Notes from the visit to the rental firm

They hire out automation cells to small machine shops and want a two-axis gantry module for loading machines and stacking pallets. It carries a gripper sideways and up and down. Units change site every few months and are worked hard by people who don't know them. We'd build about 100 a year, at a middle price.

**Work**
- Payload 100 kg, tool included.
- At least 1,200 mm of usable travel sideways and 500 mm vertically. The tool face must get at least 600 mm below the column tops.
- 2 m/s sideways, 1 m/s vertically, 2 m/s² on both.
- Returns to a taught point within 0.1 mm.

**Site**
- It bolts to their two columns, 1,830 mm between centres. Each top has two rows of three M16 positions, 124 mm apart, rows 320 mm apart, and can be reached from below.
- Moving parts included, it stays within 2,500 mm of length and 1,750 mm above the column tops.
- Under 500 kg, for their hoist.
- Indoor workshops with oil mist and dust, but no coolant jet. Three months without greasing by the hirer.
- 400 V three-phase, 4.5 kW of motors, air at 6 bar. Their cabinet stands apart, and the cell is fenced.

**Tools they own**
- Four M12 screws on a 200 mm square, a 100 mm pilot, and 10 mm dowels 100 and 120 mm either side of centre. Air through G1/4, signals through a twelve-pin M12 connector.

**Safety**
- Category 1 stop to EN 60204-1. The load must not fall when power fails. Fitters need a mechanical lock before they work underneath.

## Design

The payload hangs in front of whatever carries it, and it has to go deep into a machine and come out again. That sets the layout before speed does.

**What hangs below, and what doesn't**

If the vertical rails were fixed to the carriage, they would hang into the machine for the whole stroke. So the rails move with the load: a ram slides through a short box on the carriage, and only the ram goes down. It is a 120 x 120 x 10 steel tube, 1,240 mm long. At its lowest, the tool is 820 mm below the lowest guide block. Accelerating 100 kg sideways at 2 m/s² takes 200 N, and 200 × 820³ / (3 × 210,000 × 7.9 million) gives 0.02 mm of bend. The same tube in aluminium would bend three times as far, most of the 0.1 mm allowance while it settles.

The ram weighs about 89 kg (tube 39, flange 17.5, cap 11.5, rails 9, the rest 12). I estimate the carriage with both drives at 131 kg, so X moves 320 kg with payload.

**A beam loaded from one side**

The X rails could lie on top of the beam or on its front. On top, the ram's axis would be 290 mm from their middle; on the front it is about 170 mm. With rails 150 mm apart, 3,140 N × 170 / 150 puts 3.6 kN on each rail instead of 6.1 kN. The front wins, and the top stays free for the cable chain. The ram sits off the middle of the four size 25 blocks, so the worst one carries about 3.5 kN at rest, against a rating of 26.5 kN.

The beam is a 200 x 200 x 8 tube. With the load at mid-span it sags about 0.05 mm over 1,830 mm. It also twists: 910 N m shared by two ends gives 0.00009 rad, or 0.08 mm at a tool 850 mm below. A 150 mm tube of that wall would twist 2.5 times as much. Sag and twist repeat at each taught point, so they cost accuracy, not repeatability.

An 8 mm wall is too thin to mill rail seats into. I weld on pads of flat bar, relieve the whole beam, then mill the seats for both rails and the rack in one clamping, each with a 4 mm shoulder. The threads are in the pads. Diaphragms stiffen the tube over the feet. The front foot bolts come from below, because the guide blocks pass 11 mm above the foot.

**Two racks**

A 32 mm ball screw over 1.7 m starts to whip near 1,450 rpm, which at 40 mm lead is about 1 m/s. X needs 2. A belt would reach it, but on Z a broken belt drops the ram. Both axes get module 2 helical racks, with the drives on the carriage.

*X.* A 30-tooth pinion moves 200 mm a turn, so 2 m/s is 600 rpm, or 3,000 rpm at the motor through 5:1. Acceleration takes 320 × 2 = 640 N, or 20 N m at the pinion. The 1.5 kW motor gives 4.8 × 5 × 0.95 = 23 N m rated and 66 N m peak. Seal friction uses up the rated margin, so acceleration leans on the peak.

*Z.* A 40-tooth pinion and 10:1 need 2,250 rpm for 1 m/s; the 3 kW motor is good for 3,000. Ram and payload weigh 1,855 N, which is 79 N m at the pinion against 136 rated. Accelerating upward brings it to about 2,230 N. The motor's rating of 3,200 N at the rack holds up to 2,000 rpm; at 2,250 rpm, 3 kW still leaves about 2,850 N. An air counterbalance would cool the motor, but it adds a cylinder and another way to fail. I leave it out and accept a motor that always holds the load. The drive limits its peak to the reducer's 160 N m.

Taper roller bearings in the reducers carry the overhung pinions: an estimated 5 kN on the front one, rated at 35.8 kN. Each reducer sits in a slotted plate. Two draw screws pull it toward the rack until the backlash is 0.04 mm, then six screws lock it.

**A box that fits its ram**

Six size 30 blocks hold the ram, three on each side plate. A welded box would need boring to fit. Mine is four milled 20 mm plates, screwed together. The right blocks lie against a rib; behind the left ones goes a 2 mm shim, ground to the measured gap. Once the back plate is set square to its neighbours, dowel holes are reamed through it into them. The price is that a spare plate must be reamed to its partner.

The tool flange screws to aluminium blocks round the tube's foot. Six blocks in steel would add 10 kg to the ram. The flange has the customer's pilot seat, dowel holes, air port and socket.

**Stopping and holding**

On a category 1 stop, X brakes at its 2,090 N peak: 2² / (2 × 6.5) is 0.31 m plus reaction time. The Z brake holds 22 × 10 / 0.0424 = 5,190 N, 2.8 times the loaded ram. Each axis has a home switch and two limit switches, which trip 20 mm before the polyurethane buffers. The drives must hold speed there to 0.25 m/s, so an X buffer meets 10 J.

For work underneath, the ram is raised 310 mm and a 20 mm pin goes through the front plate and both ram walls. The pin bridges 50 mm: 1,855 × 50 / 785 mm³ is 118 MPa, about half of what makes even mild steel yield. At 12 mm it would be 1,855 × 50 / 170 mm³, or 550 MPa, and an ordinary bolt put in for a lost pin would bend. A thinner bolt still goes in, so the slot is marked for a 20 mm pin only. The pin is hardened all the same, and the tool is better taken off first.

**Lines and grease**

Sockets on the beam's rear feed seven lines through a grommet into the X chain. Air and tool signals go on through a second chain and down inside the ram, where a covered hand hole reaches their connections. A 24 V lubricator feeds all ten blocks and two foam pinions, one on the X rack and one on the Z drive pinion.

**Making and assembling 100 a year**

That number pays for no special tools. The carriage's plates and the blocks are milled, the beam's flat plates are laser cut, brackets are laser cut and folded, the tubes are sawn and welded. Guides, racks, reducers, motors, chains and switches are bought. Structural plates are painted; most small steel parts are zinc plated.

The beam gets its rails, rack, blocks and stops, then the slide plate. The ram and its box are built on a bench and hoisted onto two dowels. Each drive comes in 5 mm out of mesh and is drawn home; it leaves the same way, from the front. Chains and cables go on last. Hoist rings fit a thread in each foot and one in the box.

**Check against the brief**

- Payload 100 kg, speeds and acceleration: met by the sums above for a load centred on the flange. X needs its motor's full 3,000 rpm, and motor heating in a hard cycle is to be tested.
- Travel between limit switches: 1,363 and 584 mm, met if the right column's post stands behind its front bolts and the load reaches no further back than the flange. Over about the last 190 mm the flange passes in front of that post, and a load that reaches further back has to stop short. One as wide as the flange keeps 1,363 − 190 = 1,173 mm, under the 1,200 asked, and a wider one keeps less: how wide are your loads, how far back will they reach, and how wide is the post and where does it stand?
- Tool face below the column tops: met, 712 mm at the lower limit switch.
- Length: met. The beam is 2,150 mm over its end plates, but the X chain's loop swings past the left end and makes it about 2,230.
- Height: met, about 1,580 mm with the Z chain's arch at its highest.
- Mass: met, about 430 kg by my sum of the pieces. The first unit gets weighed.
- Columns and tools: met, same patterns.
- Supply: met, 1.5 + 3 kW at 400 V, air at 6 bar.
- Return within 0.1 mm: to be tested. The ram's weight takes up Z backlash; X has its 0.04 mm plus the reducer's.
- Stop and power failure: holding force met, but the Z reducer misses. A stop on the Z brake alone can put 220 N m through a reducer rated at 160, so that case, the stopping distances and the cabinet's circuit are to be tested. When power fails, the shorted motor windings add to the brake, so the Z reducer must have an emergency-stop rating above the highest torque of both together. That torque has to be worked out from the motor maker's data. It may take a larger, heavier reducer, with a drive plate and pinion to suit.
- Mechanical lock: met, with the marked slot, the holes in the ram and a hardened 20 mm pin that comes with each module as a loose tool.
- Oil mist, dust and three months' grease: to be tested. Rails and racks are open, with only wipers on the blocks, and this is the weakest point for hire work. If they wear too fast in the test, they need covers, which the model doesn't have.
- Middle price: not costed.

The model that follows still has the 160 N m Z reducer. That holds up its release, because the ram could fall if the reducer broke. We also need your answers about the loads and the post before you rely on the full sideways travel.

design.py (build123d, millimetres) builds the pieces and their assembly, and ends with product, the parts list, where each made piece names the folder of its shop programs. Its other words: bodies: what moves as one, the first standing still; joins: how the copies of a body hold; joints: a tree, each at 0 in the pose drawn; stops: copies that meet at the end of a range; loops: pins that close a linkage; couples: gears, screws, belts and cables; cables: drawn only; order: each copy with the way it comes from, and how far; show: about six seconds of the product at work; stands: false if it is held, hung or bolted down; mounted: what a wall, door or bench holds; carries: the load of its use; yearly: how many are made in a year; spec: the ratings, loads, sizes and flows of such a product; drives: what moves each axis; tools: tool points with their payload; tolerances: datums, sizes and fits that matter, by piece. Part 1 of 4:

FILE: design.py
"""Two-axis gantry module: a carriage on a box beam (X) and a ram through the carriage (Z), both on rack and pinion."""

import functools
import math

from build123d import *


# ---------------------------------------------------------------- screws: class 10.9, each set with medium-strength threadlocker
PITCH = {3: 0.5, 4: 0.7, 5: 0.8, 6: 1, 8: 1.25, 10: 1.5, 12: 1.75, 16: 2}
CORE = {4: 3.3, 5: 4.2, 6: 5, 8: 6.8, 10: 8.5, 12: 10.2, 16: 14}  # tap drills
CLEAR = {4: 4.5, 5: 5.5, 6: 6.6, 8: 9, 10: 11}
CBORE = {4: 8, 5: 10, 6: 11, 8: 14.5, 10: 18}
SINK = {4: 5, 5: 6, 6: 7, 8: 9, 10: 11}
HEAD = {4: 7, 5: 8.5, 6: 10, 8: 13, 10: 16}  # ISO 4762
KEY = {4: 3, 5: 4, 6: 5, 8: 6, 10: 8}
BUTTON = {3: (5.7, 1.65, 2), 5: (9.5, 2.75, 3), 6: (10.5, 3.3, 4)}  # ISO 7380: head, height, key
NUT = {5: (8, 4.7), 6: (10, 5.2), 8: (13, 6.8)}  # ISO 4032: across flats, height
FLAT_WASHER, LOCK_WASHER = (6.4, 12, 1.6), (6.4, 11, 0.7)  # ISO 7089 and DIN 6798 A, for M6
CSK_D = 18  # seat of an ISO 10642 M8 head
RUN_OUT = 4  # pitches drilled past a blind thread
FACE_THREAD, EDGE_THREAD = 12, {5: 13, 6: 14, 8: 17, 10: 24}  # depths of blind threads
LEAD_IN, CORNER_R, EDGE = 0.5, 4, 0.25  # milled edges are broken by EDGE
DOWEL_D, DOWEL_L, DOWEL_DEEP = 8, 20, 13
DOWEL_PRESS = 0.02  # an m6 dowel is pressed into a hole reamed this much under size, and slips into the H7 hole of the other piece
# The holes of each pair of dowels go through the back plate or the flange. At assembly that is screwed to its partner and set square, and both are drilled and reamed
# together at the press size; the slip hole is then opened to H7, and the pieces are marked as a set


def grid(dx, dy, x=0, y=0):
    return [(x + i * dx / 2, y + j * dy / 2) for i in (-1, 1) for j in (-1, 1)]


def row(middle, pitch, count):
    return [middle + (k - (count - 1) / 2) * pitch for k in range(count)]


# ---------------------------------------------------------------- guides, racks and pinions
# Size 25 profile rail with slim blocks, and size 30 low rail: width, height, hole pitch; block width, height, steel length, hole square, thread, thread depth
X_GUIDE = dict(w=23, h=22, pitch=60, block_w=48, block_h=40, steel=58, square=35, thread=6, deep=8, gap=5.5)
Z_GUIDE = dict(w=28, h=23, pitch=80, block_w=60, block_h=42, steel=70, square=40, thread=8, deep=10, gap=10)
RAIL_SINK = 9
SHOULDER = 4  # rails and racks are pushed against a milled shoulder of their pad while their screws are tightened
RIB_W, RIB_H = 10, 3  # one row of blocks on each axis is set against a milled rib, and the other row finds its own place
RELIEF_D = 9  # a pad alone holds its threads: the wall under it is drilled clear before welding
END_CAP, WIPER, END_SCREW_L = 10, 3, 20
MODULE, PRESSURE = 2, 20
RACK_PITCH = 20 / 3  # along the rack: 200 mm to 30 teeth
HELIX = math.acos(math.pi * MODULE / RACK_PITCH)
RACK, RACK_HOLE, RACK_LINE = 24, 8, 22  # hole line and pitch line from the rack's back
X_RACK_L, Z_RACK_L, RACK_SCREW_PITCH, RACK_DOWEL_IN = 2000, 1000, 125, 31.7
RACK_DOWEL_D, RACK_PILOT = 6, 5.7  # one of a rack's two pilot holes is reamed together with the pad, once the rack is screwed fast
RACK_PAD_T, RACK_PAD_W = 8, 20  # the pad ends short of the teeth, so that the pinion doesn't run over it
BACKLASH, FOAM_PLAY = 0.04, 0.2  # the backlash is set with the draw screws at the rack's tightest place
X_TEETH, Z_TEETH, FOAM_TEETH = 30, 40, 18
PINION_W, PINION_AT = 26, 49  # face width, and its distance from the reducer's flange: each pinion is centred on its rack
PINION_HUB, PINION_RECESS = (40, 4), 4  # the hub lengthens the key's seat
HUB_AT = PINION_AT - PINION_HUB[1]
SHAFT_D, SHAFT_L, SHOULDER_AT = 25, 70.5, 41
KEY_W, KEY_H, KEY_L, KEY_DEEP = 8, 7, 25, 4  # DIN 6885 AB, in a keyway that runs out at the shaft's end
KEY_AT = HUB_AT + 0.3 + KEY_L / 2
SPACER_D, SPACER_BORE, SPACER_EDGE, WASHER_D, WASHER_T = 34, SHAFT_D + 0.1, 0.3, 34, 5
FOAM_AXLE, FOAM_STUD, FOAM_NIPPLE = 12, 6, (16, 5)  # the nipple's reach, and its distance from the wheel
SETTING_HOLE = 8  # for the M6 screws of a foam pinion's holder, which is shifted until the wheel runs without pressure


def pitch_r(teeth):
    return teeth * RACK_PITCH / (2 * math.pi)


def rack_screws(length):
    return row(length / 2, RACK_SCREW_PITCH, length // RACK_SCREW_PITCH)


def rack_dowels(length):
    return [RACK_DOWEL_IN, length - RACK_DOWEL_IN]


# ---------------------------------------------------------------- beam
BEAM_L, BEAM, BEAM_WALL, BEAM_R = 2130, 200, 8, 12  # EN 10210 hollow section
BEAM_Z = 851
BEAM_TOP, BEAM_BOTTOM = BEAM_Z + BEAM / 2, BEAM_Z - BEAM / 2
X_RAIL_Z = (BEAM_Z - 65, BEAM_Z + 85)
X_RAIL_FROM, X_RAIL_L = 20, 2108
X_RAIL_SCREWS = row(1078, X_GUIDE["pitch"], 35)
RAIL_PAD_W, RAIL_PAD_T = 30, 10
X_RACK_FROM, X_RACK_Z = 48, BEAM_Z + 47
X_RACK_SCREWS = [X_RACK_FROM + x for x in rack_screws(X_RACK_L)]
X_RACK_DOWEL = X_RACK_FROM + RACK_DOWEL_IN
FOOT_L, FOOT_W, FOOT_T, FOOT_FRONT, FOOT_R = 320, 380, 20, -55, 6
FOOT_BOLT, FOOT_SLOT = 16, (32, 18)
FOOT_HOLES = [(x, FOOT_FRONT + 20) for x in row(0, 124, 3)]  # tapped M16 and bolted from below: the guide blocks pass 11 above them
FOOT_SLOTS = [(x, FOOT_FRONT + FOOT_W - 40) for x, _ in FOOT_HOLES]  # for M16 bolts from above
FOOT_JACKS = [(x, BEAM + 35) for x, _ in FOOT_HOLES[::2]]  # M16, for the screws that set the ram plumb before the foot is shimmed, and for hoist rings
FOOT_DOWEL, FOOT_DOWEL_D = (0, BEAM + 35), 10  # H7; the column is reamed through it once the module is level
END_T, END_FRONT = 10, -50
END_SQUARE = 140  # flush screws under the paint, so that the blocks can be run off the rails
FOOT_X = (FOOT_L / 2 - END_T, BEAM_L + END_T - FOOT_L / 2)
GUSSET_T, GUSSET_GAP = 20, 170
GUSSET = [(0, 0), (115, 0), (115, 20), (30, BEAM - BEAM_R), (0, BEAM - BEAM_R)]
DIAPHRAGM_PLAY = 1  # it stands on the tube's floor, and the weld closes the gap
DIAPHRAGM, DIAPHRAGM_T, DIAPHRAGM_R, DIAPHRAGM_HOLE = BEAM - 2 * BEAM_WALL - DIAPHRAGM_PLAY, 10, 8, 100
DIAPHRAGM_X = (0, 290, BEAM_L - 290 - DIAPHRAGM_T, BEAM_L - DIAPHRAGM_T)
X_STOP_L, X_STOP, X_STOP_HOLES, X_STOP_X, X_STOP_Z = 64, 30, 30, (105, 1884), BEAM_Z - 2
BUFFER_D, BUFFER_H, BUFFER_STUD = 25, 18, 8
X_BUFFER_Y = 14
EYE_AT = (2004, 148)  # tapped M8 for the cell's bonding lead
TRAY_FROM, TRAY_L, TRAY_W, TRAY_H, TRAY_T = 60, 1768, 125, 30, 2
TRAY_SCREWS = [(x, y) for x, w in ((240, 25), (945, 50), (1650, 50)) for y in (-w, w)]
TRAY_SLOTS, TRAY_SLOT, TRAY_HOLE = (1748, 1774), (100, 6), 6.6
DROP_X, DROP = 798, (60, 66)  # the cables' way down into the beam
GROMMET_WALL, GROMMET_LIP, GROMMET_WEB = 1.8, 0.8, 4  # the web that seals round each cable lies this far down
# The X chain's load, in the order of the panel's ports: X encoder, Z encoder, trunk, tool signals, X power, Z power, air. Diameter and lane
X_CABLES = [(7, 28), (7, 20), (8, 11.5), (6, 3.5), (10, -5.5), (11, -17), (8, -27.5)]
ENTRIES = [(7 * (-1) ** k, 0.9 * lane) for k, (_, lane) in enumerate(X_CABLES)]
DRAINS, DRAIN_D = (DROP_X, 1500), 8  # in the beam's floor
PANEL_X, PANEL, PANEL_T, WINDOW, WINDOW_R = 1054, (398, 84), 3, (358, 48), 8  # socket panel in the rear wall
PANEL_SCREWS = [(x, y) for x in row(0, 189, 3) for y in (-33, 33)]
STUD_D, STUD_TAIL, STUD_COLLAR, STUD_TOP, STUD_X = 6, 10, 4, 12, PANEL_X + PANEL[0] / 2 + 25  # earth studs on panel and beam, on bare seats
PANEL_PORTS = list(zip(row(0, 44, 8), (16, 16, 16, 16, 25, 25, 16, STUD_D)))  # place and thread
PORT_PLAY = 0.3
DOG_L, DOG_W, DOG_T, DOG_HOLES = 45, 16, 9, 25
X_DOG = (445, 20)

# ---------------------------------------------------------------- carriage
PLATE_T = 20
SLIDE_Y = -RAIL_PAD_T - X_GUIDE["block_h"]  # rear faces of slide plate, back plate and side plates
BACK_Y = SLIDE_Y - PLATE_T
BOX_Y = BACK_Y - PLATE_T
BOX_Z, BOX_H, BOX_D, SIDE_T = BEAM_Z + 105, 400, 210, 20
BOX_TOP, BOX_BOTTOM = BOX_Z + BOX_H / 2, BOX_Z - BOX_H / 2
FRONT_Y = BOX_Y - BOX_D
RAM_X, RAM_Y, RAM, RAM_WALL, RAM_R = 475, -190, 120, 10, 12
RAM_FRONT = RAM_Y - RAM / 2
SEAT_DEEP, SEAT_W, SHIM_T = 3, 32, 2  # deep enough to clean up over the tube's tolerance and leave a shoulder
SEAT, SEAT_OFF = RAM / 2 - SEAT_DEEP, (Z_GUIDE["w"] - SEAT_W) / 2
BOX_IN = SEAT + Z_GUIDE["block_h"]
BOX_W = 2 * (BOX_IN + SIDE_T)
BACK_W = 348
SLIDE_FROM, SLIDE_TO, SLIDE_TOP = 150, RAM_X + BACK_W / 2, BEAM_TOP + 30
X_DRIVE = (230, X_RACK_Z + RACK_HOLE - RACK_LINE - pitch_r(X_TEETH))
X_FOAM = (330, X_RACK_Z + RACK_HOLE - RACK_LINE - pitch_r(FOAM_TEETH))
X_FOAM_REACH, FOAM_WINDOW = -RACK_PAD_T - RACK - BACK_Y, 46  # it is changed from the front, through a window of the slide plate and a notch of the back plate
HOLDER, HOLDER_HOLES, HOLDER_NOTCH = (24, 92, 6), 70, (53, 102)
HOLDER_SCREWS = [(X_FOAM[0], z) for z in row(X_FOAM[1], HOLDER_HOLES, 2)]
X_BLOCKS = [(x, z) for x in (X_DRIVE[0], 592) for z in X_RAIL_Z]
X_BLOCK_SCREWS = [p for x, z in X_BLOCKS for p in grid(X_GUIDE["square"], X_GUIDE["square"], x, z)]
X_RIB_Z = X_RAIL_Z[1] + (X_GUIDE["block_w"] + RIB_W) / 2
SADDLE_Z, SADDLE_OUT = BEAM_Z + 13, 147.5
SADDLE_SCREWS = [(RAM_X - SADDLE_OUT, SADDLE_Z + z) for z in (-90, -63, 63, 90)] + [(RAM_X + SADDLE_OUT, z) for z in row(SADDLE_Z, 60, 4)]
SADDLE_DOWELS = [(RAM_X - 85, BEAM_Z + 40), (RAM_X + 85, BEAM_Z - 20)]
EDGE_X, EDGE_Z, EDGE_DOWEL_Z = 109, row(BOX_Z, 110, 4), row(BOX_Z, 220, 2)
EDGE_SCREWS = [(RAM_X + s * EDGE_X, z) for s in (-1, 1) for z in EDGE_Z]
EDGE_DOWELS = [(RAM_X + s * EDGE_X, z) for s in (-1, 1) for z in EDGE_DOWEL_Z]
NOTCH_W, NOTCH_Z, NOTCH_R = 48, (SLIDE_TOP + 4, SLIDE_TOP + 110), 10  # cable way in the back plate
LUG, LUG_H, LUG_HOLES, LUG_X = (25, 36), 42, 18, (170.5, 421.5)
LUG_Z = X_STOP_Z + 1
LUG_SCREWS = [(x, z) for x in LUG_X for z in row(LUG_Z, LUG_HOLES, 2)]
MESH_ROOM = 5  # the drives come in this far out of mesh
X_PINION_HOLE, Z_PINION_HOLE = 72, 94
Z_BLOCK_Z = row(BOX_Z, 135, 3)
Z_BLOCK_SCREWS = [p for z in Z_BLOCK_Z for p in grid(Z_GUIDE["square"], Z_GUIDE["square"], RAM_Y, z)]
Z_RIB_Y = RAM_Y + (Z_GUIDE["block_w"] + RIB_W) / 2
SHIM, SHIM_SEAT = (60, 340), 62  # ground to the gap that is measured between the left blocks and the dowelled plate
Z_STOP, Z_STOP_L, Z_STOP_HOLES, Z_STOP_OFF = 30, 70, 35, 48  # in front on the right, behind on the left
Z_STOP_DEEP, Z_BUFFER_OUT = 36, 76  # all four buffers stand this far from the ram's axis, where stop and ram block both cover them
Z_STOP_Z = row(BOX_Z, BOX_H - Z_STOP_L, 2)
Z_RACK_X = RAM_X + 35.5
Z_DRIVE = (Z_RACK_X + RACK_HOLE - RACK_LINE - pitch_r(Z_TEETH), BOX_Z + 81)
Z_FOAM = (Z_DRIVE[0], Z_DRIVE[1] + pitch_r(Z_TEETH) + pitch_r(FOAM_TEETH))  # it runs on the drive pinion, and so greases every tooth that carries
BRACKET_T, BRACKET_W, BRACKET_LEG, BRACKET_REACH, BRACKET_Y = 6, 40, 40, 95, FRONT_Y + 2  # it lifts out at the top of the box
BRACKET_SCREWS = [(BRACKET_Y + 26, z) for z in row(Z_FOAM[1], 20, 2)]
Z_FOAM_REACH = RAM_FRONT - RACK_PAD_T - RACK - BRACKET_Y - BRACKET_T
# Before anyone works under the ram or on its drive, a hardened 20 mm pin is pushed through the front plate's slot and both walls of the ram, which is raised by LOCK_LIFT. The pin, a loose tool that comes with each module, and the slot's marking "20 mm pin only" are left out
LOCK_Z, LOCK_SLOT, LOCK_HOLE, LOCK_LIFT = BOX_Z - 160, (30, 22), 20.5, 310
# The module is slung by three hoist rings, with the carriage braked at mid-travel: one in each foot and one in the left side plate, ahead of the centre of mass
HOIST_AT, HOIST_THREAD = (FRONT_Y + 25, BOX_TOP - 18), 12
# Drive plates: size, slot rows, slot pitch, slot length and angle, draw screws, and the draw bar's length and screws
X_MOUNT = dict(size=(120, 192), rows=164, pitch=43, slot=19, angle=90, draw=43, bar=56, bar_holes=16)
Z_MOUNT = dict(size=(130, 180), rows=156, pitch=45, slot=23, angle=0, draw=60, bar=140, bar_holes=114)
MOUNT_T, MOUNT_SLOT, BAR_W, BAR_T, BAR_GAP = 12, 7, 20, 15, 10
X_BAR = (X_DRIVE[0], X_DRIVE[1] + X_MOUNT["size"][1] / 2 + BAR_GAP + BAR_W / 2)
Z_BAR = (Z_DRIVE[0] + Z_MOUNT["size"][0] / 2 + BAR_GAP + BAR_W / 2, Z_DRIVE[1])


def mount_screws(mount, x=0, y=0):
    return [(x + u, y + v) for u in row(0, mount["pitch"], 3) for v in row(0, mount["rows"], 2)]


X_BAR_SCREWS = [(x, X_BAR[1]) for x in row(X_BAR[0], X_MOUNT["bar_holes"], 2)]
Z_BAR_SCREWS = [(Z_BAR[0], z) for z in row(Z_BAR[1], Z_MOUNT["bar_holes"], 2)]

# ---------------------------------------------------------------- reducers and motors
SPIGOT_D, REDUCER, REDUCER_CORNER, REDUCER_FLANGE_T, REDUCER_PCD = 110, 120, 146, 13, 130  # 120 frame planetary reducer
REDUCER_SQUARE = REDUCER_PCD / math.sqrt(2)
SPIGOT_SEAT = SPIGOT_D + 0.05  # milled round with play, not bored H7
RING_D, RING_TO, BELL_D, INPUT_AT = 112, 68, 125, 50
TAPER, TAPER_AT = (30, 55, 17), (-27, -4)  # two 32006 taper roller bearings back to back, 35.8 kN dynamic and 44 kN static: the pinion puts 5 kN on the front one, 12 in an emergency stop
PLANET_FROM, PLANET_W, PLANET_PIN = 24, 18, 12
# Gearing, length from flange to motor, and how much of that is the square adapter
X_STAGE = dict(module=1, sun=24, planet=36, ring=96, length=110, square=22)  # 5:1
Z_STAGE = dict(module=0.9, sun=12, planet=48, ring=108, length=140, square=45)  # 10:1
MOTOR, MOTOR_CORNER, MOTOR_FLANGE_T, MOTOR_PCD = 130, 165, 12, 145  # 130 frame servo motors on the reducers' flanges
MOTOR_SQUARE = MOTOR_PCD / math.sqrt(2)
MOTOR_SHAFT, MOTOR_SHAFT_L, MOTOR_THREAD = 22, 55, 16
STATOR_D, STATOR_BORE, STACK_FROM, WINDING = 115, 80, 20, 6
SHIELD_T, COVER_D, COVER_H, BRAKE_L = 12, 84, 16, 26
SOCKET_OUT = 81
# Stack length, and each socket's mouth and heading
X_MOTOR = dict(stack=30, power=((SOCKET_OUT, 22, 44), (0, 1, 0)), signal=((SOCKET_OUT, 22, 20), (0, 1, 0)))
Z_MOTOR = dict(stack=90, power=((-SOCKET_OUT, -12, 76), (0, 0, -1)), signal=((-SOCKET_OUT, 14, 76), (0, 0, -1)))
M23, M12 = dict(d=23, body=26, length=48, cable=11), dict(d=12, body=15, length=34, cable=8)  # round plugs

# ---------------------------------------------------------------- ram
CAP, FLANGE, RAM_PLATE_T = 250, 305, 25
RAM_FROM, RAM_L = RAM_PLATE_T, 1240
RAM_TO, RAM_MID = RAM_FROM + RAM_L, RAM_FROM + RAM_L / 2
Z_RAIL_L = 1050
Z_RAIL_SCREWS = row(RAM_MID, Z_GUIDE["pitch"], 13)
Z_RACK_TOP = RAM_TO - 89
Z_RACK_SCREWS = [Z_RACK_TOP - x for x in rack_screws(Z_RACK_L)]
Z_RACK_DOWEL = Z_RACK_TOP - RACK_DOWEL_IN
Z_RACK_PAD_L, Z_RACK_PAD_FROM = 1140, RAM_FROM + 96
Z_PAD_HOLES = row(Z_RACK_PAD_FROM + 29, 22, 2)  # for the block that the rack is set against
RAM_BLOCK_H, RAM_BLOCK_T, RAM_BLOCK_EDGE = 90, 30, 88
RAM_BLOCK_HOLES = grid(50, 50, 0, 38.5)
RAM_BLOCK_OUT, RAM_BLOCK_CLEAR = (RAM + RAM_BLOCK_T) / 2, 12  # coarse holes for M10 take up the tube's tolerance
FLANGE_DOWEL, FLANGE_DOWEL_DEEP = (6, 16), 11  # they locate the flange, one way round, on the tube's milled end
FLANGE_DOWELS = [(-10, y) for y in row(0, RAM - RAM_WALL, 2)]
HAND_HOLE, HAND_HOLE_R, HAND_HOLE_Z = (60, 110), 12, RAM_FROM + 162  # in the rear wall, over the air fitting and the tool's plug
HAND_COVER, HAND_COVER_T, HAND_COVER_SCREWS = (90, 130), 2, grid(76, 90)
CAP_SLOT, CAP_SLOT_R = (90, 40), 8
CAP_SCREWS = grid(2 * RAM_BLOCK_OUT, RAM_BLOCK_EDGE)
CAP_HOLES = grid(218, 172)
FLANGE_SCREWS = CAP_SCREWS + grid(RAM_BLOCK_EDGE, 2 * RAM_BLOCK_OUT)
TOOL_HOLES = grid(200, 200)
TOOL_DOWELS, TOOL_DOWEL_D = [(-100, 0), (120, 0)], 10  # uneven, so that a tool fits one way round
PILOT_D, PILOT_DEEP = 100, 6  # H7 seat for the tool
AIR_PORT, AIR_THREAD, AIR_PITCH = (-20, 14), 13.16, 1.337  # G1/4
TOOL_SOCKET, SOCKET_THREAD, SOCKET_PITCH, SOCKET_THROUGH = (-20, -14), 16, 1.5, 28
Z_DOG_Y, Z_DOG_Z = RAM_Y - 40, (RAM_FROM + 246, RAM_FROM + 915)

# ---------------------------------------------------------------- drag chains
# Pitch, outer height and width, bend radius, bar width, links, most bend, how far the fixed foot stands off,
# and where the comb that the cables are tied to lies beside them in the fixed and in the moving bracket
X_CHAIN = dict(pitch=80, h=64, w=100, r=100, bar=34, links=16, bend=50, stand=0.4, comb=(2, 6))
Z_CHAIN = dict(pitch=68, h=56, w=68, r=75, bar=26, links=21, bend=57, stand=7, comb=(5, 5))
CHEEK, CHAIN_PLAY, CHAIN_BAR_T, CHAIN_PIN, BAR_SET_BACK = 8, 0.3, 5, 16, 3
CHAIN_END_L, CHAIN_FOOT_L, CHAIN_FOOT_T, CHAIN_FOOT_HOLES, CHAIN_FOOT_IN = 36, 78, 4, (48, 68), 9.5
COMB_T, COMB_BAR, COMB_TIP, COMB_TOOTH = 4, 40, 48, 6
X_CHAIN_FIXED = (750, BEAM / 2, BEAM_TOP + TRAY_T + X_CHAIN["stand"] + X_CHAIN["h"] / 2)
X_CHAIN_END = 313
Z_CHAIN_FIXED = (RAM_X - 173, RAM_Y, BOX_TOP + 75)
Z_CHAIN_POST = 84
Z_CHAIN_END = RAM_TO + RAM_PLATE_T + Z_CHAIN_POST
Z_CHAIN_OFF = Z_CHAIN_FIXED[0] + 2 * Z_CHAIN["r"] - RAM_X
POST_HOLES = (36, Z_CHAIN["w"] - 12)
POST_SCREWS = grid(*POST_HOLES, Z_CHAIN_OFF, 0)
X_FOOT_SCREWS = [(X_CHAIN_FIXED[0] + a, y) for a in CHAIN_FOOT_HOLES for y in row(0, X_CHAIN["w"] - 2 * CHAIN_FOOT_IN, 2)]
ARM_SCREWS = [(X_CHAIN_END + a, y) for a in CHAIN_FOOT_HOLES for y in row(BEAM / 2, X_CHAIN["w"] - 2 * CHAIN_FOOT_IN, 2)]
ARM_X, ARM_W, ARM_T, ARM_LEG, ARM_REACH = 365, 70, 6, 60, 225
ARM_TOP = X_CHAIN_FIXED[2] + 2 * X_CHAIN["r"] - X_CHAIN["h"] / 2 - X_CHAIN["stand"]
ARM_FIXINGS = grid(44, 22, ARM_X, ARM_TOP - 39)
GUIDE_T, GUIDE_W, GUIDE_LEG, GUIDE_Z, GUIDE_H = 3, 78, 77, BOX_Z + 75, 400
GUIDE_X = Z_CHAIN_FIXED[0] - Z_CHAIN["h"] / 2 - Z_CHAIN["stand"] - GUIDE_T
GUIDE_REACH = RAM_X - BOX_W / 2 - GUIDE_X
GUIDE_TAB_H, GUIDE_TAB, GUIDE_OPEN = BOX_TOP - GUIDE_Z, 28, 65  # two tabs on the box, and the cables' way in under the rear one
GUIDE_FIXINGS = [(RAM_Y + side * (GUIDE_W / 2 + 16), GUIDE_Z + z) for side, z in ((-1, 15), (-1, 110), (1, 90))]
Z_FOOT_SCREWS = [(y, Z_CHAIN_FIXED[2] - a) for a in CHAIN_FOOT_HOLES for y in row(0, Z_CHAIN["w"] - 2 * CHAIN_FOOT_IN, 2)]

# ---------------------------------------------------------------- travels, from buffer to buffer
X_RANGE = (X_STOP_X[0] + X_STOP_L / 2 + BUFFER_H - LUG_X[0] + LUG[0] / 2, X_STOP_X[1] - X_STOP_L / 2 - BUFFER_H - LUG_X[1] - LUG[0] / 2)
Z_RANGE = (BOX_TOP + BUFFER_H + RAM_BLOCK_H - RAM_TO, BOX_BOTTOM - BUFFER_H - RAM_BLOCK_H - RAM_FROM)

# ---------------------------------------------------------------- switches and lubrication
# A limit switch trips this far before its buffer. The drives let no axis come to it faster than 250 mm/s (see the stop circuit), from which it stops in 10 mm.
LIMIT_LEAD, HOME_LEAD = 20, 50
SWITCH_D, SWITCH_PITCH, SWITCH_L, SWITCH_GAP = 12, 1, 58, 2  # the gap is set by the thread and locked by the nut
Z_SWITCH_Z = [Z_DOG_Z[0] + DOG_L / 2 + Z_RANGE[1] - LIMIT_LEAD, *[Z_DOG_Z[1] - DOG_L / 2 + Z_RANGE[0] + lead for lead in (LIMIT_LEAD, HOME_LEAD)]]  # upper limit, lower limit, home
X_SWITCH_X = [X_DOG[0] + DOG_L / 2 - X_RANGE[0] - lead for lead in (HOME_LEAD, LIMIT_LEAD)]  # home, left limit
SWITCH_BAR_X, SWITCH_BAR, SWITCH_BAR_T = sum(X_SWITCH_X) / 2, (64, 102), 12
SWITCH_BAR_SCREWS = [(x, SLIDE_Y - PLATE_T / 2) for x in row(SWITCH_BAR_X, 40, 2)]
END_SWITCH_X, END_SWITCH_Y, END_BAR, END_BAR_HEEL, END_BAR_HOLES = 370, 45, (36, 128, 32), 18, 18  # the right limit switch reaches under the beam, and stays between the feet
END_DOG_X = END_SWITCH_X + X_RANGE[1] - LIMIT_LEAD + DOG_L / 2
END_BAR_SCREWS = [(x, SLIDE_Y - PLATE_T / 2) for x in row(END_SWITCH_X, END_BAR_HOLES, 2)]
IO_BOX, IO_AT, IO_HOLES = (50, 130, 20), (497, BOX_Z + 119), 118
IO_PORTS = [(x, y) for y in row(0, 24, 4) for x in row(0, 24, 2)]
PUMP_D, PUMP_H, PUMP_AT, PUMP_HOLES = 56, 100, (580, BOX_Z + 110), 70
# Both distributors sit in the open behind the back plate. Their hoses are pushed into the blocks before the plates go on; the Z hoses come out through a slot
MANIFOLD_W, MANIFOLD_H, OUTLET_PITCH, OUTLET_H, FITTING_L = 24, 38, 14, 30, 14
X_OUTLETS, Z_OUTLETS = 5, 7
X_MANIFOLD, Z_MANIFOLD = (508, SLIDE_TOP + 14), (417, SLIDE_TOP + 76)
MANIFOLD_HOLES, MANIFOLD_OFF, MANIFOLD_SINK = 42, 5, 6
HOSE_SLOT, HOSE_SLOT_X = (20, 104), Z_MANIFOLD[0] + 40
PRIMER, PRIMER_AT, PRIMER_HOLES = (36, 30, 14), (SLIDE_TO - 12, BEAM_Z + 11), 16  # a hand gun's connection at the carriage's right end
TIE, TIE_AT, TIE_SINK = (16, 26, 12.5), (RAM_Y - 63, SLIDE_TOP + 33), 6.5  # on the left side plate, for the Z motor's cables
PRIMER_SCREWS = [(PRIMER_AT[0] - 6, z) for z in row(PRIMER_AT[1], PRIMER_HOLES, 2)]
IO_SCREWS = [(IO_AT[0], z) for z in row(IO_AT[1], IO_HOLES, 2)]
PUMP_SCREWS = [(x, PUMP_AT[1]) for x in row(PUMP_AT[0], PUMP_HOLES, 2)]
MANIFOLD_SCREWS = [(x, X_MANIFOLD[1] + MANIFOLD_OFF) for x in row(X_MANIFOLD[0], MANIFOLD_HOLES, 2)] + [(Z_MANIFOLD[0] - MANIFOLD_OFF, z) for z in row(Z_MANIFOLD[1], MANIFOLD_HOLES, 2)]

ON = (Align.CENTER, Align.CENTER, Align.MIN)
RIGHT, LEFT, REAR, FRONT, UP, DOWN = (1, 0, 0), (-1, 0, 0), (0, 1, 0), (0, -1, 0), (0, 0, 1), (0, 0, -1)


# ================================================================ features
def facing(at, way, x=None):
    """A place whose z points that way."""
    return Location(Plane(at, x_dir=x or (RIGHT if way[0] == 0 else REAR), z_dir=way))


def on_face(points, z, way=UP):
    return Locations(*[facing((x, y, z), way) for x, y in points])


def counterbored(d, clear=None):
    CounterBoreHole((clear or CLEAR[d]) / 2, CBORE[d] / 2, SINK[d])


def blind_thread(d, depth):
    Hole(d / 2, depth)
    Hole(CORE[d] / 2, depth + RUN_OUT * PITCH[d])


def dowel_hole(d=DOWEL_D, depth=DOWEL_DEEP):
    CounterSinkHole(d / 2, d / 2 + LEAD_IN, depth, 90)


def press_hole(d=DOWEL_D, depth=DOWEL_L / 2):
    dowel_hole(d - DOWEL_PRESS, depth)


def through_dowel_holes(points, d, thickness):
    for z, way in ((thickness, UP), (0, DOWN)):
        with on_face(points, z, way):
            dowel_hole(d, thickness)


def round_bar(d, z0, z1, mode=Mode.ADD):
    with Locations((0, 0, z0)):
        Cylinder(d / 2, z1 - z0, align=ON, mode=mode)


def block(x0, x1, y0, y1, z0, z1, mode=Mode.ADD):
    with Locations((x0, y0, z0)):
        Box(x1 - x0, y1 - y0, z1 - z0, align=Align.MIN, mode=mode)


def polar(r, angle):
    return r * math.cos(angle), r * math.sin(angle)


def gear_face(teeth, r, pressure, tip, root, thickness):
    """Involute teeth on the pitch radius r, one of them on +x; pressure in radians, thickness on the pitch circle."""
    base = r * math.cos(pressure)
    involute = lambda a: math.tan(a) - a
    half = lambda at: thickness / (2 * r) + involute(pressure) - involute(math.acos(min(base / at, 1)))
    low = max(base, root)
    flank = (low, (low + tip) / 2, tip)
    edges = []
    for k in range(teeth):
        a, b = 2 * math.pi * k / teeth, 2 * math.pi * (k + 1) / teeth
        for side in (-1, 1):
            edges.append(Edge.make_three_point_arc(*[polar(at, a + side * half(at)) for at in flank]))
            if root < low:
                edges.append(Edge.make_line(polar(root, a + side * half(low)), polar(low, a + side * half(low))))
        edges.append(Edge.make_line(polar(tip, a - half(tip)), polar(tip, a + half(tip))))
        edges.append(Edge.make_line(polar(root, a + half(low)), polar(root, b - half(low))))
    return Face(Wire(edges))


def helical_blank(teeth, width, play, hand=1):
    """Left-hand teeth (right-hand if hand is -1) from z = 0 down; at half width one stands on +y."""
    r = pitch_r(teeth)
    twist = hand * math.degrees(width * math.tan(HELIX) / r)
    pressure = math.atan(math.tan(math.radians(PRESSURE)) / math.cos(HELIX))
    face = gear_face(teeth, r, pressure, r + MODULE, r - 1.25 * MODULE, RACK_PITCH / 2 - play)
    return Solid.extrude_linear_with_rotation(Location((0, 0, -width), (0, 0, 90 + twist / 2)) * face, (0, 0, 0), (0, 0, width), -twist)


def block_rib(length):
    """Along x, under z = 0; the chamfer of the plate's edge runs up its ends."""
    half = length / 2 - EDGE
    with BuildPart() as rib:
        with BuildSketch(Plane.XZ):
            Polygon((-half, 0), (RIB_H - half, -RIB_H), (half - RIB_H, -RIB_H), (half, 0), align=None)
        extrude(amount=RIB_W / 2, both=True)
    return rib.part


def rack_pad(x0, x1, side, screws, dowel):
    """The rack's hole line lies on y = 0, and its back on that side of it."""
    with BuildPart() as pad:
        block(x0, x1, *sorted((-side * RACK_HOLE, side * (RACK_PAD_W - RACK_HOLE))), 0, RACK_PAD_T + SHOULDER)
        block(x0, x1, -RACK_HOLE, RACK_HOLE, RACK_PAD_T, RACK_PAD_T + SHOULDER, Mode.SUBTRACT)
        with on_face([(x, 0) for x in screws], RACK_PAD_T):
            Hole(6 / 2, RACK_PAD_T)
        with on_face([(dowel, 0)], RACK_PAD_T):
            press_hole(RACK_DOWEL_D, RACK_PAD_T)
    return pad.part


def bent_angle(t, width, leg, reach):
    """Its leg's back lies at y = 0, its top at z = 0."""
    with BuildPart() as angle:
        with BuildSketch(Plane.YZ) as section:
            Polygon((0, 0), (0, -leg), (t, -leg), (t, -t), (reach, -t), (reach, 0), align=None)
            fillet(section.vertices().sort_by_distance((0, 0))[0], 2 * t)
            fillet(section.vertices().sort_by_distance((t, -t))[0], t)
        extrude(amount=width / 2, both=True)
        fillet(angle.edges().filter_by(Axis.Z).group_by(Axis.Y)[-1] + angle.edges().filter_by(Axis.Y).group_by(Axis.Z)[0], CORNER_R)
    return angle.part


def stage_face(stage, teeth, inner=False):
    m, r = stage["module"], stage["module"] * teeth / 2
    tip, root, play = (1.2, 0.8, -0.12) if inner else (0.85, 1.15, 0.12)
    return gear_face(teeth, r, math.radians(25), r + tip * m, r - root * m, math.pi * m / 2 - play)


def planet_orbit(stage):
    return stage["module"] * (stage["sun"] + stage["planet"]) / 2


def ratio(stage):
    return 1 + stage["ring"] / stage["sun"]


# ================================================================ beam
def beam_reliefs():
    return [(x, z) for z in X_RAIL_Z for x in X_RAIL_SCREWS] + [(x, X_RACK_Z) for x in (X_RACK_DOWEL, *X_RACK_SCREWS)]


def make_beam_tube():
    front = lambda points: Locations(*[facing((x, -BEAM / 2, z - BEAM_Z), FRONT) for x, z in points])
    through = BEAM_WALL + 3
    with BuildPart() as tube:
        with BuildSketch(Plane.YZ):
            RectangleRounded(BEAM, BEAM, BEAM_R)
            RectangleRounded(BEAM - 2 * BEAM_WALL, BEAM - 2 * BEAM_WALL, BEAM_R - BEAM_WALL, mode=Mode.SUBTRACT)
        extrude(amount=BEAM_L)
        with front(beam_reliefs()):
            Hole(RELIEF_D / 2, through)
        with front([(x, X_STOP_Z) for middle in X_STOP_X for x in row(middle, X_STOP_HOLES, 2)]):
            Hole(8 / 2, through)
        with on_face(TRAY_SCREWS + X_FOOT_SCREWS, BEAM / 2):
            Hole(5 / 2, through)
        with on_face([(x, X_DOG[1] - BEAM / 2) for x in row(X_DOG[0], DOG_HOLES, 2)], BEAM / 2):
            Hole(4 / 2, through)
        with on_face([(x, END_SWITCH_Y - BEAM / 2) for x in row(END_DOG_X, DOG_HOLES, 2)], -BEAM / 2, DOWN):
            Hole(4 / 2, through)
        with on_face([(x, 0) for x in DRAINS], -BEAM / 2, DOWN):
            Hole(DRAIN_D / 2, through)
        with on_face([(EYE_AT[0], EYE_AT[1] - BEAM / 2)], BEAM / 2):
            Hole(8 / 2, through)
        with BuildSketch(Plane.XY.offset(BEAM / 2)):
            with Locations((DROP_X, 0)):
                RectangleRounded(*DROP, WINDOW_R)
        extrude(amount=-through, mode=Mode.SUBTRACT)
        with BuildSketch(Plane(facing((PANEL_X, BEAM / 2, 0), REAR))):
            RectangleRounded(*WINDOW, WINDOW_R)
            with Locations(*PANEL_SCREWS):
                Circle(5 / 2)
            with Locations((STUD_X - PANEL_X, 0)):
                Circle(STUD_D / 2)
        extrude(amount=-through, mode=Mode.SUBTRACT)
    return tube.part


def make_rail_pad():
    with BuildPart() as pad:
        block(0, BEAM_L, -RAIL_PAD_W / 2, RAIL_PAD_W / 2, 0, RAIL_PAD_T)
        block(0, BEAM_L, -RAIL_PAD_W / 2, -X_GUIDE["w"] / 2, RAIL_PAD_T, RAIL_PAD_T + SHOULDER)  # under the rail, where it takes the carriage's weight
        with on_face([(x, 0) for x in X_RAIL_SCREWS], RAIL_PAD_T):
            Hole(6 / 2, RAIL_PAD_T)
    return pad.part


def make_x_rack_pad():
    return rack_pad(X_RACK_FROM, X_RACK_FROM + X_RACK_L, 1, X_RACK_SCREWS, X_RACK_DOWEL)


def make_diaphragm():
    with BuildPart() as plate:
        with BuildSketch():
            with Locations((0, -DIAPHRAGM_PLAY / 2)):
                RectangleRounded(DIAPHRAGM, DIAPHRAGM, DIAPHRAGM_R)
            Circle(DIAPHRAGM_HOLE / 2, mode=Mode.SUBTRACT)
        extrude(amount=DIAPHRAGM_T)
        with on_face(grid(END_SQUARE, END_SQUARE), DIAPHRAGM_T):
            Hole(8 / 2)
    return plate.part


def make_foot():
    with BuildPart() as foot:
        with BuildSketch():
            with Locations((0, FOOT_FRONT + FOOT_W / 2)):
                RectangleRounded(FOOT_L, FOOT_W, FOOT_R)
            with Locations(*FOOT_SLOTS):
                SlotOverall(*FOOT_SLOT, mode=Mode.SUBTRACT)
        extrude(amount=FOOT_T)
        with on_face(FOOT_HOLES + FOOT_JACKS, FOOT_T):
            Hole(FOOT_BOLT / 2)
        with on_face([FOOT_DOWEL], 0, DOWN):
            dowel_hole(FOOT_DOWEL_D, FOOT_T)
    return foot.part


def make_gusset():
    with BuildPart() as gusset:
        with BuildSketch():
            Polygon(*GUSSET, align=None)
        extrude(amount=GUSSET_T)
    return gusset.part


def make_end_plate():
    with BuildPart() as plate:
        with BuildSketch():
            with Locations((END_FRONT / 2, 0)):
                RectangleRounded(BEAM - END_FRONT, BEAM, BEAM_R)
        extrude(amount=END_T)
        with on_face(grid(END_SQUARE, END_SQUARE), END_T):
            CounterSinkHole(CLEAR[8] / 2, CSK_D / 2, None, 90)
    return plate.part


def make_x_stop():
    with BuildPart() as stop:
        Box(X_STOP_L, X_STOP, X_STOP, align=ON)
        with on_face([(x, 0) for x in row(0, X_STOP_HOLES, 2)], X_STOP):
            counterbored(8)
        with Locations(facing((X_STOP_L / 2, 0, X_BUFFER_Y), RIGHT)):
            Hole(6 / 2, (X_STOP_L - X_STOP_HOLES) / 2)
    return stop.part


def make_chain_tray():
    with BuildPart() as tray:
        with BuildSketch(Plane.YZ.offset(TRAY_FROM)) as section:
            Rectangle(TRAY_W, TRAY_H, align=(Align.CENTER, Align.MIN))
            fillet(section.vertices().group_by(Axis.Y)[0], 2 * TRAY_T)
            with Locations((0, TRAY_T)):
                RectangleRounded(TRAY_W - 2 * TRAY_T, 2 * TRAY_H, TRAY_T, align=(Align.CENTER, Align.MIN), mode=Mode.SUBTRACT)
        extrude(amount=TRAY_L)
        fillet(tray.edges().filter_by(Axis.Y).group_by(Axis.Z)[-1], CORNER_R)
        with BuildSketch():
            with Locations(*TRAY_SCREWS, *X_FOOT_SCREWS):
                Circle(TRAY_HOLE / 2)
            with Locations(*[(x, 0) for x in TRAY_SLOTS]):
                SlotOverall(*TRAY_SLOT, rotation=90)
            with Locations((DROP_X, 0)):
                RectangleRounded(*DROP, WINDOW_R)
        extrude(amount=TRAY_T, mode=Mode.SUBTRACT)
    return tray.part


def make_socket_panel():
    with BuildPart() as panel:
        with BuildSketch():
            RectangleRounded(*PANEL, WINDOW_R)
            with Locations(*PANEL_SCREWS):
                Circle(CLEAR[5] / 2, mode=Mode.SUBTRACT)
            for x, thread in PANEL_PORTS:
                with Locations((x, 0)):
                    Circle((thread + PORT_PLAY) / 2, mode=Mode.SUBTRACT)
        extrude(amount=PANEL_T)
    return panel.part


def make_dog():
    with BuildPart() as dog:
        Box(DOG_L, DOG_W, DOG_T, align=ON)
        with on_face([(x, 0) for x in row(0, DOG_HOLES, 2)], DOG_T):
            counterbored(4)
    return dog.part


# ================================================================ carriage: its upright plates are drawn lying, with x and y as the product's x and z
def make_slide_plate():
    with BuildPart() as plate:
        block(SLIDE_FROM, SLIDE_TO, BOX_BOTTOM, SLIDE_TOP, 0, PLATE_T)
        with Locations(((SLIDE_FROM + SLIDE_TO) / 2, X_RIB_Z)):
            add(block_rib(SLIDE_TO - SLIDE_FROM))
        with BuildSketch():
            for (x, z), d in ((X_DRIVE, X_PINION_HOLE), (X_FOAM, FOAM_WINDOW)):
                with Locations((x, z - MESH_ROOM / 2)):
                    SlotCenterToCenter(MESH_ROOM, d, rotation=90)
        extrude(amount=PLATE_T, mode=Mode.SUBTRACT)
        with on_face(X_BLOCK_SCREWS, PLATE_T):
            counterbored(6)
        with on_face(LUG_SCREWS, PLATE_T):
            counterbored(8)
        with on_face(mount_screws(X_MOUNT, *X_DRIVE) + HOLDER_SCREWS, PLATE_T):
            Hole(6 / 2, PLATE_T)
        with on_face(X_BAR_SCREWS, PLATE_T):
            blind_thread(6, EDGE_THREAD[6])
        with on_face(SADDLE_SCREWS, PLATE_T):
            Hole(8 / 2, PLATE_T)
        with on_face(SADDLE_DOWELS, PLATE_T):
            press_hole()
        with on_face(PRIMER_SCREWS, 0, DOWN):
            blind_thread(4, FACE_THREAD)
        for points, edge, way in ((SWITCH_BAR_SCREWS, SLIDE_TOP, REAR), (END_BAR_SCREWS, BOX_BOTTOM, FRONT)):
            with Locations(*[facing((x, edge, SLIDE_Y - y), way) for x, y in points]):
                blind_thread(6, EDGE_THREAD[6])
    return plate.part


def make_back_plate():
    edge = RAM_X - BACK_W / 2
    with BuildPart() as plate:
        with BuildSketch():
            with Locations((RAM_X, BOX_Z)):
                Rectangle(BACK_W, BOX_H)
            with Locations((edge, sum(NOTCH_Z) / 2)):
                RectangleRounded(2 * NOTCH_W, NOTCH_Z[1] - NOTCH_Z[0], NOTCH_R, mode=Mode.SUBTRACT)
            with Locations((edge, SADDLE_Z)):
                RectangleRounded(2 * HOLDER_NOTCH[0], HOLDER_NOTCH[1], NOTCH_R, mode=Mode.SUBTRACT)
            with Locations((HOSE_SLOT_X, Z_MANIFOLD[1])):
                SlotOverall(*HOSE_SLOT[::-1], rotation=90, mode=Mode.SUBTRACT)
        extrude(amount=PLATE_T)
        with on_face(SADDLE_SCREWS, PLATE_T):
            counterbored(8)
        through_dowel_holes(EDGE_DOWELS, DOWEL_D - DOWEL_PRESS, PLATE_T)
        with on_face(EDGE_SCREWS, 0, DOWN):
            counterbored(8)
        through_dowel_holes(SADDLE_DOWELS, DOWEL_D, PLATE_T)
        with on_face(IO_SCREWS + PUMP_SCREWS, 0, DOWN):
            blind_thread(4, FACE_THREAD)
        with on_face(MANIFOLD_SCREWS, 0, DOWN):
            blind_thread(5, FACE_THREAD)
        with on_face(ARM_FIXINGS, 0, DOWN):
            blind_thread(6, FACE_THREAD)
    return plate.part


def z_stop_screws(side):
    return [(RAM_Y - side * Z_STOP_OFF, z) for middle in Z_STOP_Z for z in row(middle, Z_STOP_HOLES, 2)]


def side_plate(side):
    """Lies on its inner face; x is the product's y on the right (side 1), and -y on the left."""
    turned = lambda points: [(side * y, z) for y, z in points]
    with BuildPart() as plate:
        with Locations((side * (BOX_Y - BOX_D / 2), BOX_Z)):
            Box(BOX_D, BOX_H, SIDE_T, align=ON)
        with on_face(turned(Z_BLOCK_SCREWS + z_stop_screws(side)), SIDE_T):
            counterbored(8)
        for y, way in ((BOX_Y, side), (FRONT_Y, -side)):
            with Locations(*[facing((side * y, z, EDGE_X - BOX_IN), (way, 0, 0)) for z in EDGE_Z]):
                blind_thread(8, EDGE_THREAD[8])
        with Locations(*[facing((side * BOX_Y, z, EDGE_X - BOX_IN), (side, 0, 0)) for z in EDGE_DOWEL_Z]):
            dowel_hole()
    return plate.part


def make_right_side_plate():
    with BuildPart() as plate:
        add(side_plate(1))
        with Locations(Location((Z_RIB_Y, BOX_Z), 90)):
            add(block_rib(BOX_H))
    return plate.part


def make_left_side_plate():
    with BuildPart() as plate:
        add(side_plate(-1))
        with Locations((-RAM_Y, BOX_Z)):  # seat of the shim
            Box(SHIM_SEAT, BOX_H, SHIM_T, align=ON, mode=Mode.SUBTRACT)
        with on_face([(-Z_DOG_Y, z) for z in Z_SWITCH_Z], SIDE_T):
            Hole(SWITCH_D / 2)
        with on_face([(-y, z) for y, z in GUIDE_FIXINGS], SIDE_T):
            Hole(6 / 2)
        with on_face([(-y, z) for y, z in BRACKET_SCREWS], SIDE_T):
            Hole(SETTING_HOLE / 2)
        with on_face([(-HOIST_AT[0], HOIST_AT[1])], SIDE_T):
            Hole(HOIST_THREAD / 2)
        with on_face([(-TIE_AT[0], TIE_AT[1])], SIDE_T):
            blind_thread(4, FACE_THREAD)
    return plate.part


def make_shim():
    with BuildPart() as shim:
        with BuildSketch():
            Rectangle(*SHIM)
            with Locations(*[(y - RAM_Y, z - BOX_Z) for y, z in Z_BLOCK_SCREWS]):
                Circle(CLEAR[8] / 2, mode=Mode.SUBTRACT)
        extrude(amount=SHIM_T)
    return shim.part


def make_front_plate():
    with BuildPart() as plate:
        with BuildSketch():
            with Locations((RAM_X, BOX_Z)):
                Rectangle(BOX_W, BOX_H)
            with Locations((Z_DRIVE[0] - MESH_ROOM / 2, Z_DRIVE[1])):
                SlotCenterToCenter(MESH_ROOM, Z_PINION_HOLE, mode=Mode.SUBTRACT)
            with Locations((RAM_X, LOCK_Z)):
                SlotOverall(*LOCK_SLOT, mode=Mode.SUBTRACT)
        extrude(amount=PLATE_T)
        with on_face(EDGE_SCREWS, PLATE_T):
            counterbored(8)
        with on_face(mount_screws(Z_MOUNT, *Z_DRIVE) + Z_BAR_SCREWS, PLATE_T):
            Hole(6 / 2)
    return plate.part


def make_lug():
    with BuildPart() as lug:
        Box(*LUG, LUG_H, align=ON)
        with on_face([(0, y) for y in row(0, LUG_HOLES, 2)], LUG_H):
            blind_thread(8, EDGE_THREAD[8])
    return lug.part


def make_z_stop():
    with BuildPart() as stop:
        Box(Z_STOP_L, Z_STOP, Z_STOP_DEEP, align=ON)
        with on_face([(x, 0) for x in row(0, Z_STOP_HOLES, 2)], Z_STOP_DEEP):
            Hole(8 / 2)
        with Locations(facing((Z_STOP_L / 2, 0, BOX_IN - Z_BUFFER_OUT), RIGHT)):
            Hole(6 / 2, (Z_STOP_L - Z_STOP_HOLES) / 2)
    return stop.part


def draw_points(mount):
    """The draw screws' holes in the edge that faces the rack, and their way out."""
    w, h = mount["size"]
    spots = row(0, mount["draw"], 2)
    return ([(u, h / 2, MOUNT_T / 2) for u in spots], REAR) if mount["angle"] else ([(w / 2, u, MOUNT_T / 2) for u in spots], RIGHT)


def drive_plate(mount):
    points, way = draw_points(mount)
    with BuildPart() as plate:
        with BuildSketch():
            Rectangle(*mount["size"])
            with Locations(*mount_screws(mount)):
                SlotOverall(mount["slot"], MOUNT_SLOT, rotation=mount["angle"], mode=Mode.SUBTRACT)
        extrude(amount=MOUNT_T)
        with on_face([(0, 0)], MOUNT_T):
            CounterSinkHole(SPIGOT_SEAT / 2, SPIGOT_SEAT / 2 + LEAD_IN, None, 90)
        with on_face(grid(REDUCER_SQUARE, REDUCER_SQUARE), 0, DOWN):
            CounterSinkHole(CLEAR[8] / 2, CSK_D / 2, None, 90)
        with Locations(*[facing(p, way) for p in points]):
            blind_thread(5, EDGE_THREAD[5])
    return plate.part


def make_x_drive_plate():
    return drive_plate(X_MOUNT)


def make_z_drive_plate():
    return drive_plate(Z_MOUNT)


def draw_bar(mount):
    with BuildPart() as bar:
        Box(mount["bar"], BAR_W, BAR_T, align=ON)
        with on_face([(x, 0) for x in row(0, mount["bar_holes"], 2)], BAR_T):
            counterbored(6)
        with Locations(*[facing((x, BAR_W / 2, MOUNT_T / 2), REAR) for x in row(0, mount["draw"], 2)]):
            counterbored(5)
    return bar.part

def make_x_draw_bar():
    return draw_bar(X_MOUNT)


def make_z_draw_bar():
    return draw_bar(Z_MOUNT)


def make_pinion_spacer():
    with BuildPart() as spacer:
        Cylinder(SPACER_D / 2, HUB_AT - SHOULDER_AT, align=ON)
        Hole(SPACER_BORE / 2, PINION_AT)
        chamfer(spacer.edges().filter_by(GeomType.CIRCLE), SPACER_EDGE)
    return spacer.part


def make_end_washer():
    with BuildPart() as washer:
        Cylinder(WASHER_D / 2, WASHER_T, align=ON)
        chamfer(washer.edges().sort_by(Axis.Z)[-1], LEAD_IN)
        with on_face([(0, 0)], WASHER_T):
            CounterSinkHole(CLEAR[8] / 2, CSK_D / 2, None, 90)
    return washer.part


def make_chain_guide():
    """Stands on z = 0 with its web's outside at x = 0, open toward the ram."""
    t, half = GUIDE_T, GUIDE_W / 2
    with BuildPart() as guide:
        with BuildSketch() as section:
            Rectangle(GUIDE_LEG, GUIDE_W, align=(Align.MIN, Align.CENTER))
            fillet(section.vertices().group_by(Axis.X)[0], 2 * t)
            with Locations((t, 0)):
                RectangleRounded(2 * GUIDE_LEG, GUIDE_W - 2 * t, t, align=(Align.MIN, Align.CENTER), mode=Mode.SUBTRACT)
        extrude(amount=GUIDE_H)
        fillet(guide.edges().filter_by(Axis.Y).group_by(Axis.Z)[-1].group_by(Axis.X)[-1], CORNER_R)
        block(-1, GUIDE_LEG, half - 3 * t, half, 0, GUIDE_OPEN, Mode.SUBTRACT)
        with BuildSketch() as tab:
            Polygon((GUIDE_LEG, -half), (GUIDE_REACH - t, -half), (GUIDE_REACH - t, -half - GUIDE_TAB), (GUIDE_REACH, -half - GUIDE_TAB), (GUIDE_REACH, t - half), (GUIDE_LEG, t - half), align=None)
            fillet(tab.vertices().sort_by_distance((GUIDE_REACH, t - half))[0], 2 * t)
            fillet(tab.vertices().sort_by_distance((GUIDE_REACH - t, -half))[0], t)
        extrude(amount=GUIDE_TAB_H)
        extrude(Pos(0, 0, GUIDE_OPEN) * tab.sketch.mirror(Plane.XZ), GUIDE_TAB_H - GUIDE_OPEN, UP)
        tips = guide.edges().filter_by(Axis.X).group_by(Axis.Y)
        fillet(tips[0] + tips[-1], CORNER_R)
        with Locations(*[facing((0, y, z - GUIDE_Z), LEFT) for y, z in Z_FOOT_SCREWS]):
            Hole(CLEAR[5] / 2, t)
        with Locations(*[facing((GUIDE_REACH, y - RAM_Y, z - GUIDE_Z), RIGHT) for y, z in GUIDE_FIXINGS]):
            Hole(CLEAR[6] / 2, t)
    return guide.part


def make_chain_arm():
    with BuildPart() as arm:
        add(bent_angle(ARM_T, ARM_W, ARM_LEG, ARM_REACH))
        with on_face([(x - ARM_X, y - BACK_Y) for x, y in ARM_SCREWS], 0):
            Hole(5 / 2, ARM_T)
        with Locations(*[facing((x - ARM_X, 0, z - ARM_TOP), FRONT) for x, z in ARM_FIXINGS]):
            Hole(CLEAR[6] / 2, ARM_T)
    return arm.part


def make_x_foam_holder():
    with BuildPart() as holder:
        with BuildSketch():
            RectangleRounded(*HOLDER[:2], CORNER_R)
            with Locations(*[(0, y) for y in row(0, HOLDER_HOLES, 2)]):
                Circle(SETTING_HOLE / 2, mode=Mode.SUBTRACT)
        extrude(amount=HOLDER[2])
        Hole(8 / 2)
    return holder.part


def bracket_holes():
    """The axle's thread, and the two in the leg."""
    return (0, Z_FOAM[0] - RAM_X + BOX_IN, 0), [(Z_FOAM[1] - z, 0, BRACKET_Y - y) for y, z in BRACKET_SCREWS]


def make_z_foam_bracket():
    axle, fixings = bracket_holes()
    with BuildPart() as bracket:
        add(bent_angle(BRACKET_T, BRACKET_W, BRACKET_LEG, BRACKET_REACH))
        with Locations(axle):
            Hole(8 / 2, BRACKET_T)
        with Locations(*[facing(at, FRONT) for at in fixings]):
            Hole(6 / 2, BRACKET_T)
    return bracket.part


def make_end_switch_bar():
    """Hangs by its heel from the slide plate's lower edge, which lies at z = 0."""
    w, length, h = END_BAR
    with BuildPart() as bar:
        block(-w / 2, w / 2, BACK_Y + 1, BACK_Y + 1 + length, -h, SWITCH_BAR_T - h)
        block(-w / 2, w / 2, BACK_Y + 1, BACK_Y + 1 + END_BAR_HEEL, -h, 0)
        with on_face([(x - END_SWITCH_X, y) for x, y in END_BAR_SCREWS], -h, DOWN):
            counterbored(6)
        with on_face([(0, END_SWITCH_Y)], -h, DOWN):
            Hole(SWITCH_D / 2)
    return bar.part


def make_switch_bar():
    with BuildPart() as bar:
        block(-SWITCH_BAR[0] / 2, SWITCH_BAR[0] / 2, BACK_Y + 1, BACK_Y + 1 + SWITCH_BAR[1], 0, SWITCH_BAR_T)
        with on_face([(x - SWITCH_BAR_X, y) for x, y in SWITCH_BAR_SCREWS], SWITCH_BAR_T):
            counterbored(6)
        with on_face([(x - SWITCH_BAR_X, X_DOG[1]) for x in X_SWITCH_X], SWITCH_BAR_T):
            Hole(SWITCH_D / 2)
    return bar.part


# ================================================================ ram
def ram_block_holes():
    """On the tube, drawn from z = 0: four blocks at the foot and two at the head, as (point, way out)."""
    spots = [(way, u, v) for way in (RIGHT, LEFT, FRONT, REAR) for u, v in RAM_BLOCK_HOLES] + [(way, u, RAM_L - v) for way in (RIGHT, LEFT) for u, v in RAM_BLOCK_HOLES]
    return [((way[0] * RAM / 2 + abs(way[1]) * u, way[1] * RAM / 2 + abs(way[0]) * u, z), way) for way, u, z in spots]


def ram_reliefs():
    return [(Z_RACK_X - RAM_X, -RAM / 2, z - RAM_FROM) for z in (Z_RACK_DOWEL, *Z_RACK_SCREWS, *Z_PAD_HOLES)]


def make_ram_tube():
    through = RAM_WALL + 1
    with BuildPart() as tube:
        with BuildSketch():
            RectangleRounded(RAM, RAM, RAM_R)
            RectangleRounded(RAM - 2 * RAM_WALL, RAM - 2 * RAM_WALL, RAM_R - RAM_WALL, mode=Mode.SUBTRACT)
            with Locations(*[(s * RAM / 2, SEAT_OFF) for s in (-1, 1)]):  # rail seats; the rear shoulder lines the rail up
                Rectangle(2 * SEAT_DEEP, SEAT_W, mode=Mode.SUBTRACT)
        extrude(amount=RAM_L)
        with Locations(*[facing((s * RAM / 2, 0, z - RAM_FROM), (s, 0, 0)) for s in (-1, 1) for z in Z_RAIL_SCREWS]):
            Hole(6 / 2, through)
        with Locations(*[facing(at, FRONT) for at in ram_reliefs()]):
            Hole(RELIEF_D / 2, through)
        with Locations(facing((0, -RAM / 2, LOCK_Z - LOCK_LIFT - RAM_FROM), FRONT)):
            Hole(LOCK_HOLE / 2)
        with BuildSketch(Plane(facing((0, RAM / 2, HAND_HOLE_Z - RAM_FROM), REAR))):
            RectangleRounded(*HAND_HOLE, HAND_HOLE_R)
            with Locations(*HAND_COVER_SCREWS):
                Circle(5 / 2)
        extrude(amount=-through, mode=Mode.SUBTRACT)
        with on_face(FLANGE_DOWELS, 0, DOWN):
            dowel_hole(FLANGE_DOWEL[0], FLANGE_DOWEL_DEEP)
        with Locations(*[facing(p, way) for p, way in ram_block_holes()]):
            Hole(8 / 2, through)
        with Locations(*[facing((-RAM / 2, Z_DOG_Y - RAM_Y, z - RAM_FROM), LEFT) for middle in Z_DOG_Z for z in row(middle, DOG_HOLES, 2)]):
            Hole(4 / 2, through)
    return tube.part


def make_z_rack_pad():
    """Drawn lying: x is the product's z."""
    return rack_pad(Z_RACK_PAD_FROM, Z_RACK_PAD_FROM + Z_RACK_PAD_L, -1, Z_RACK_SCREWS + Z_PAD_HOLES, Z_RACK_DOWEL)


def make_hand_hole_cover():
    with BuildPart() as cover:
        with BuildSketch():
            RectangleRounded(*HAND_COVER, WINDOW_R)
            with Locations(*HAND_COVER_SCREWS):
                Circle(CLEAR[5] / 2, mode=Mode.SUBTRACT)
        extrude(amount=HAND_COVER_T)
    return cover.part


def make_ram_block():
    """Lies on the face that meets the tube; the edge at y = 0 meets the flange or the cap."""
    with BuildPart() as part:
        block(-RAM / 2, RAM / 2, 0, RAM_BLOCK_H, 0, RAM_BLOCK_T)
        with on_face(RAM_BLOCK_HOLES, RAM_BLOCK_T):
            counterbored(8)
        with Locations(*[facing((x, 0, RAM_BLOCK_T / 2), FRONT) for x in row(0, RAM_BLOCK_EDGE, 2)]):
            blind_thread(10, EDGE_THREAD[10])
        with Locations(*[facing((s * Z_STOP_OFF, RAM_BLOCK_H, Z_BUFFER_OUT - RAM / 2), REAR) for s in (-1, 1)]):
            blind_thread(6, FACE_THREAD)
    return part.part
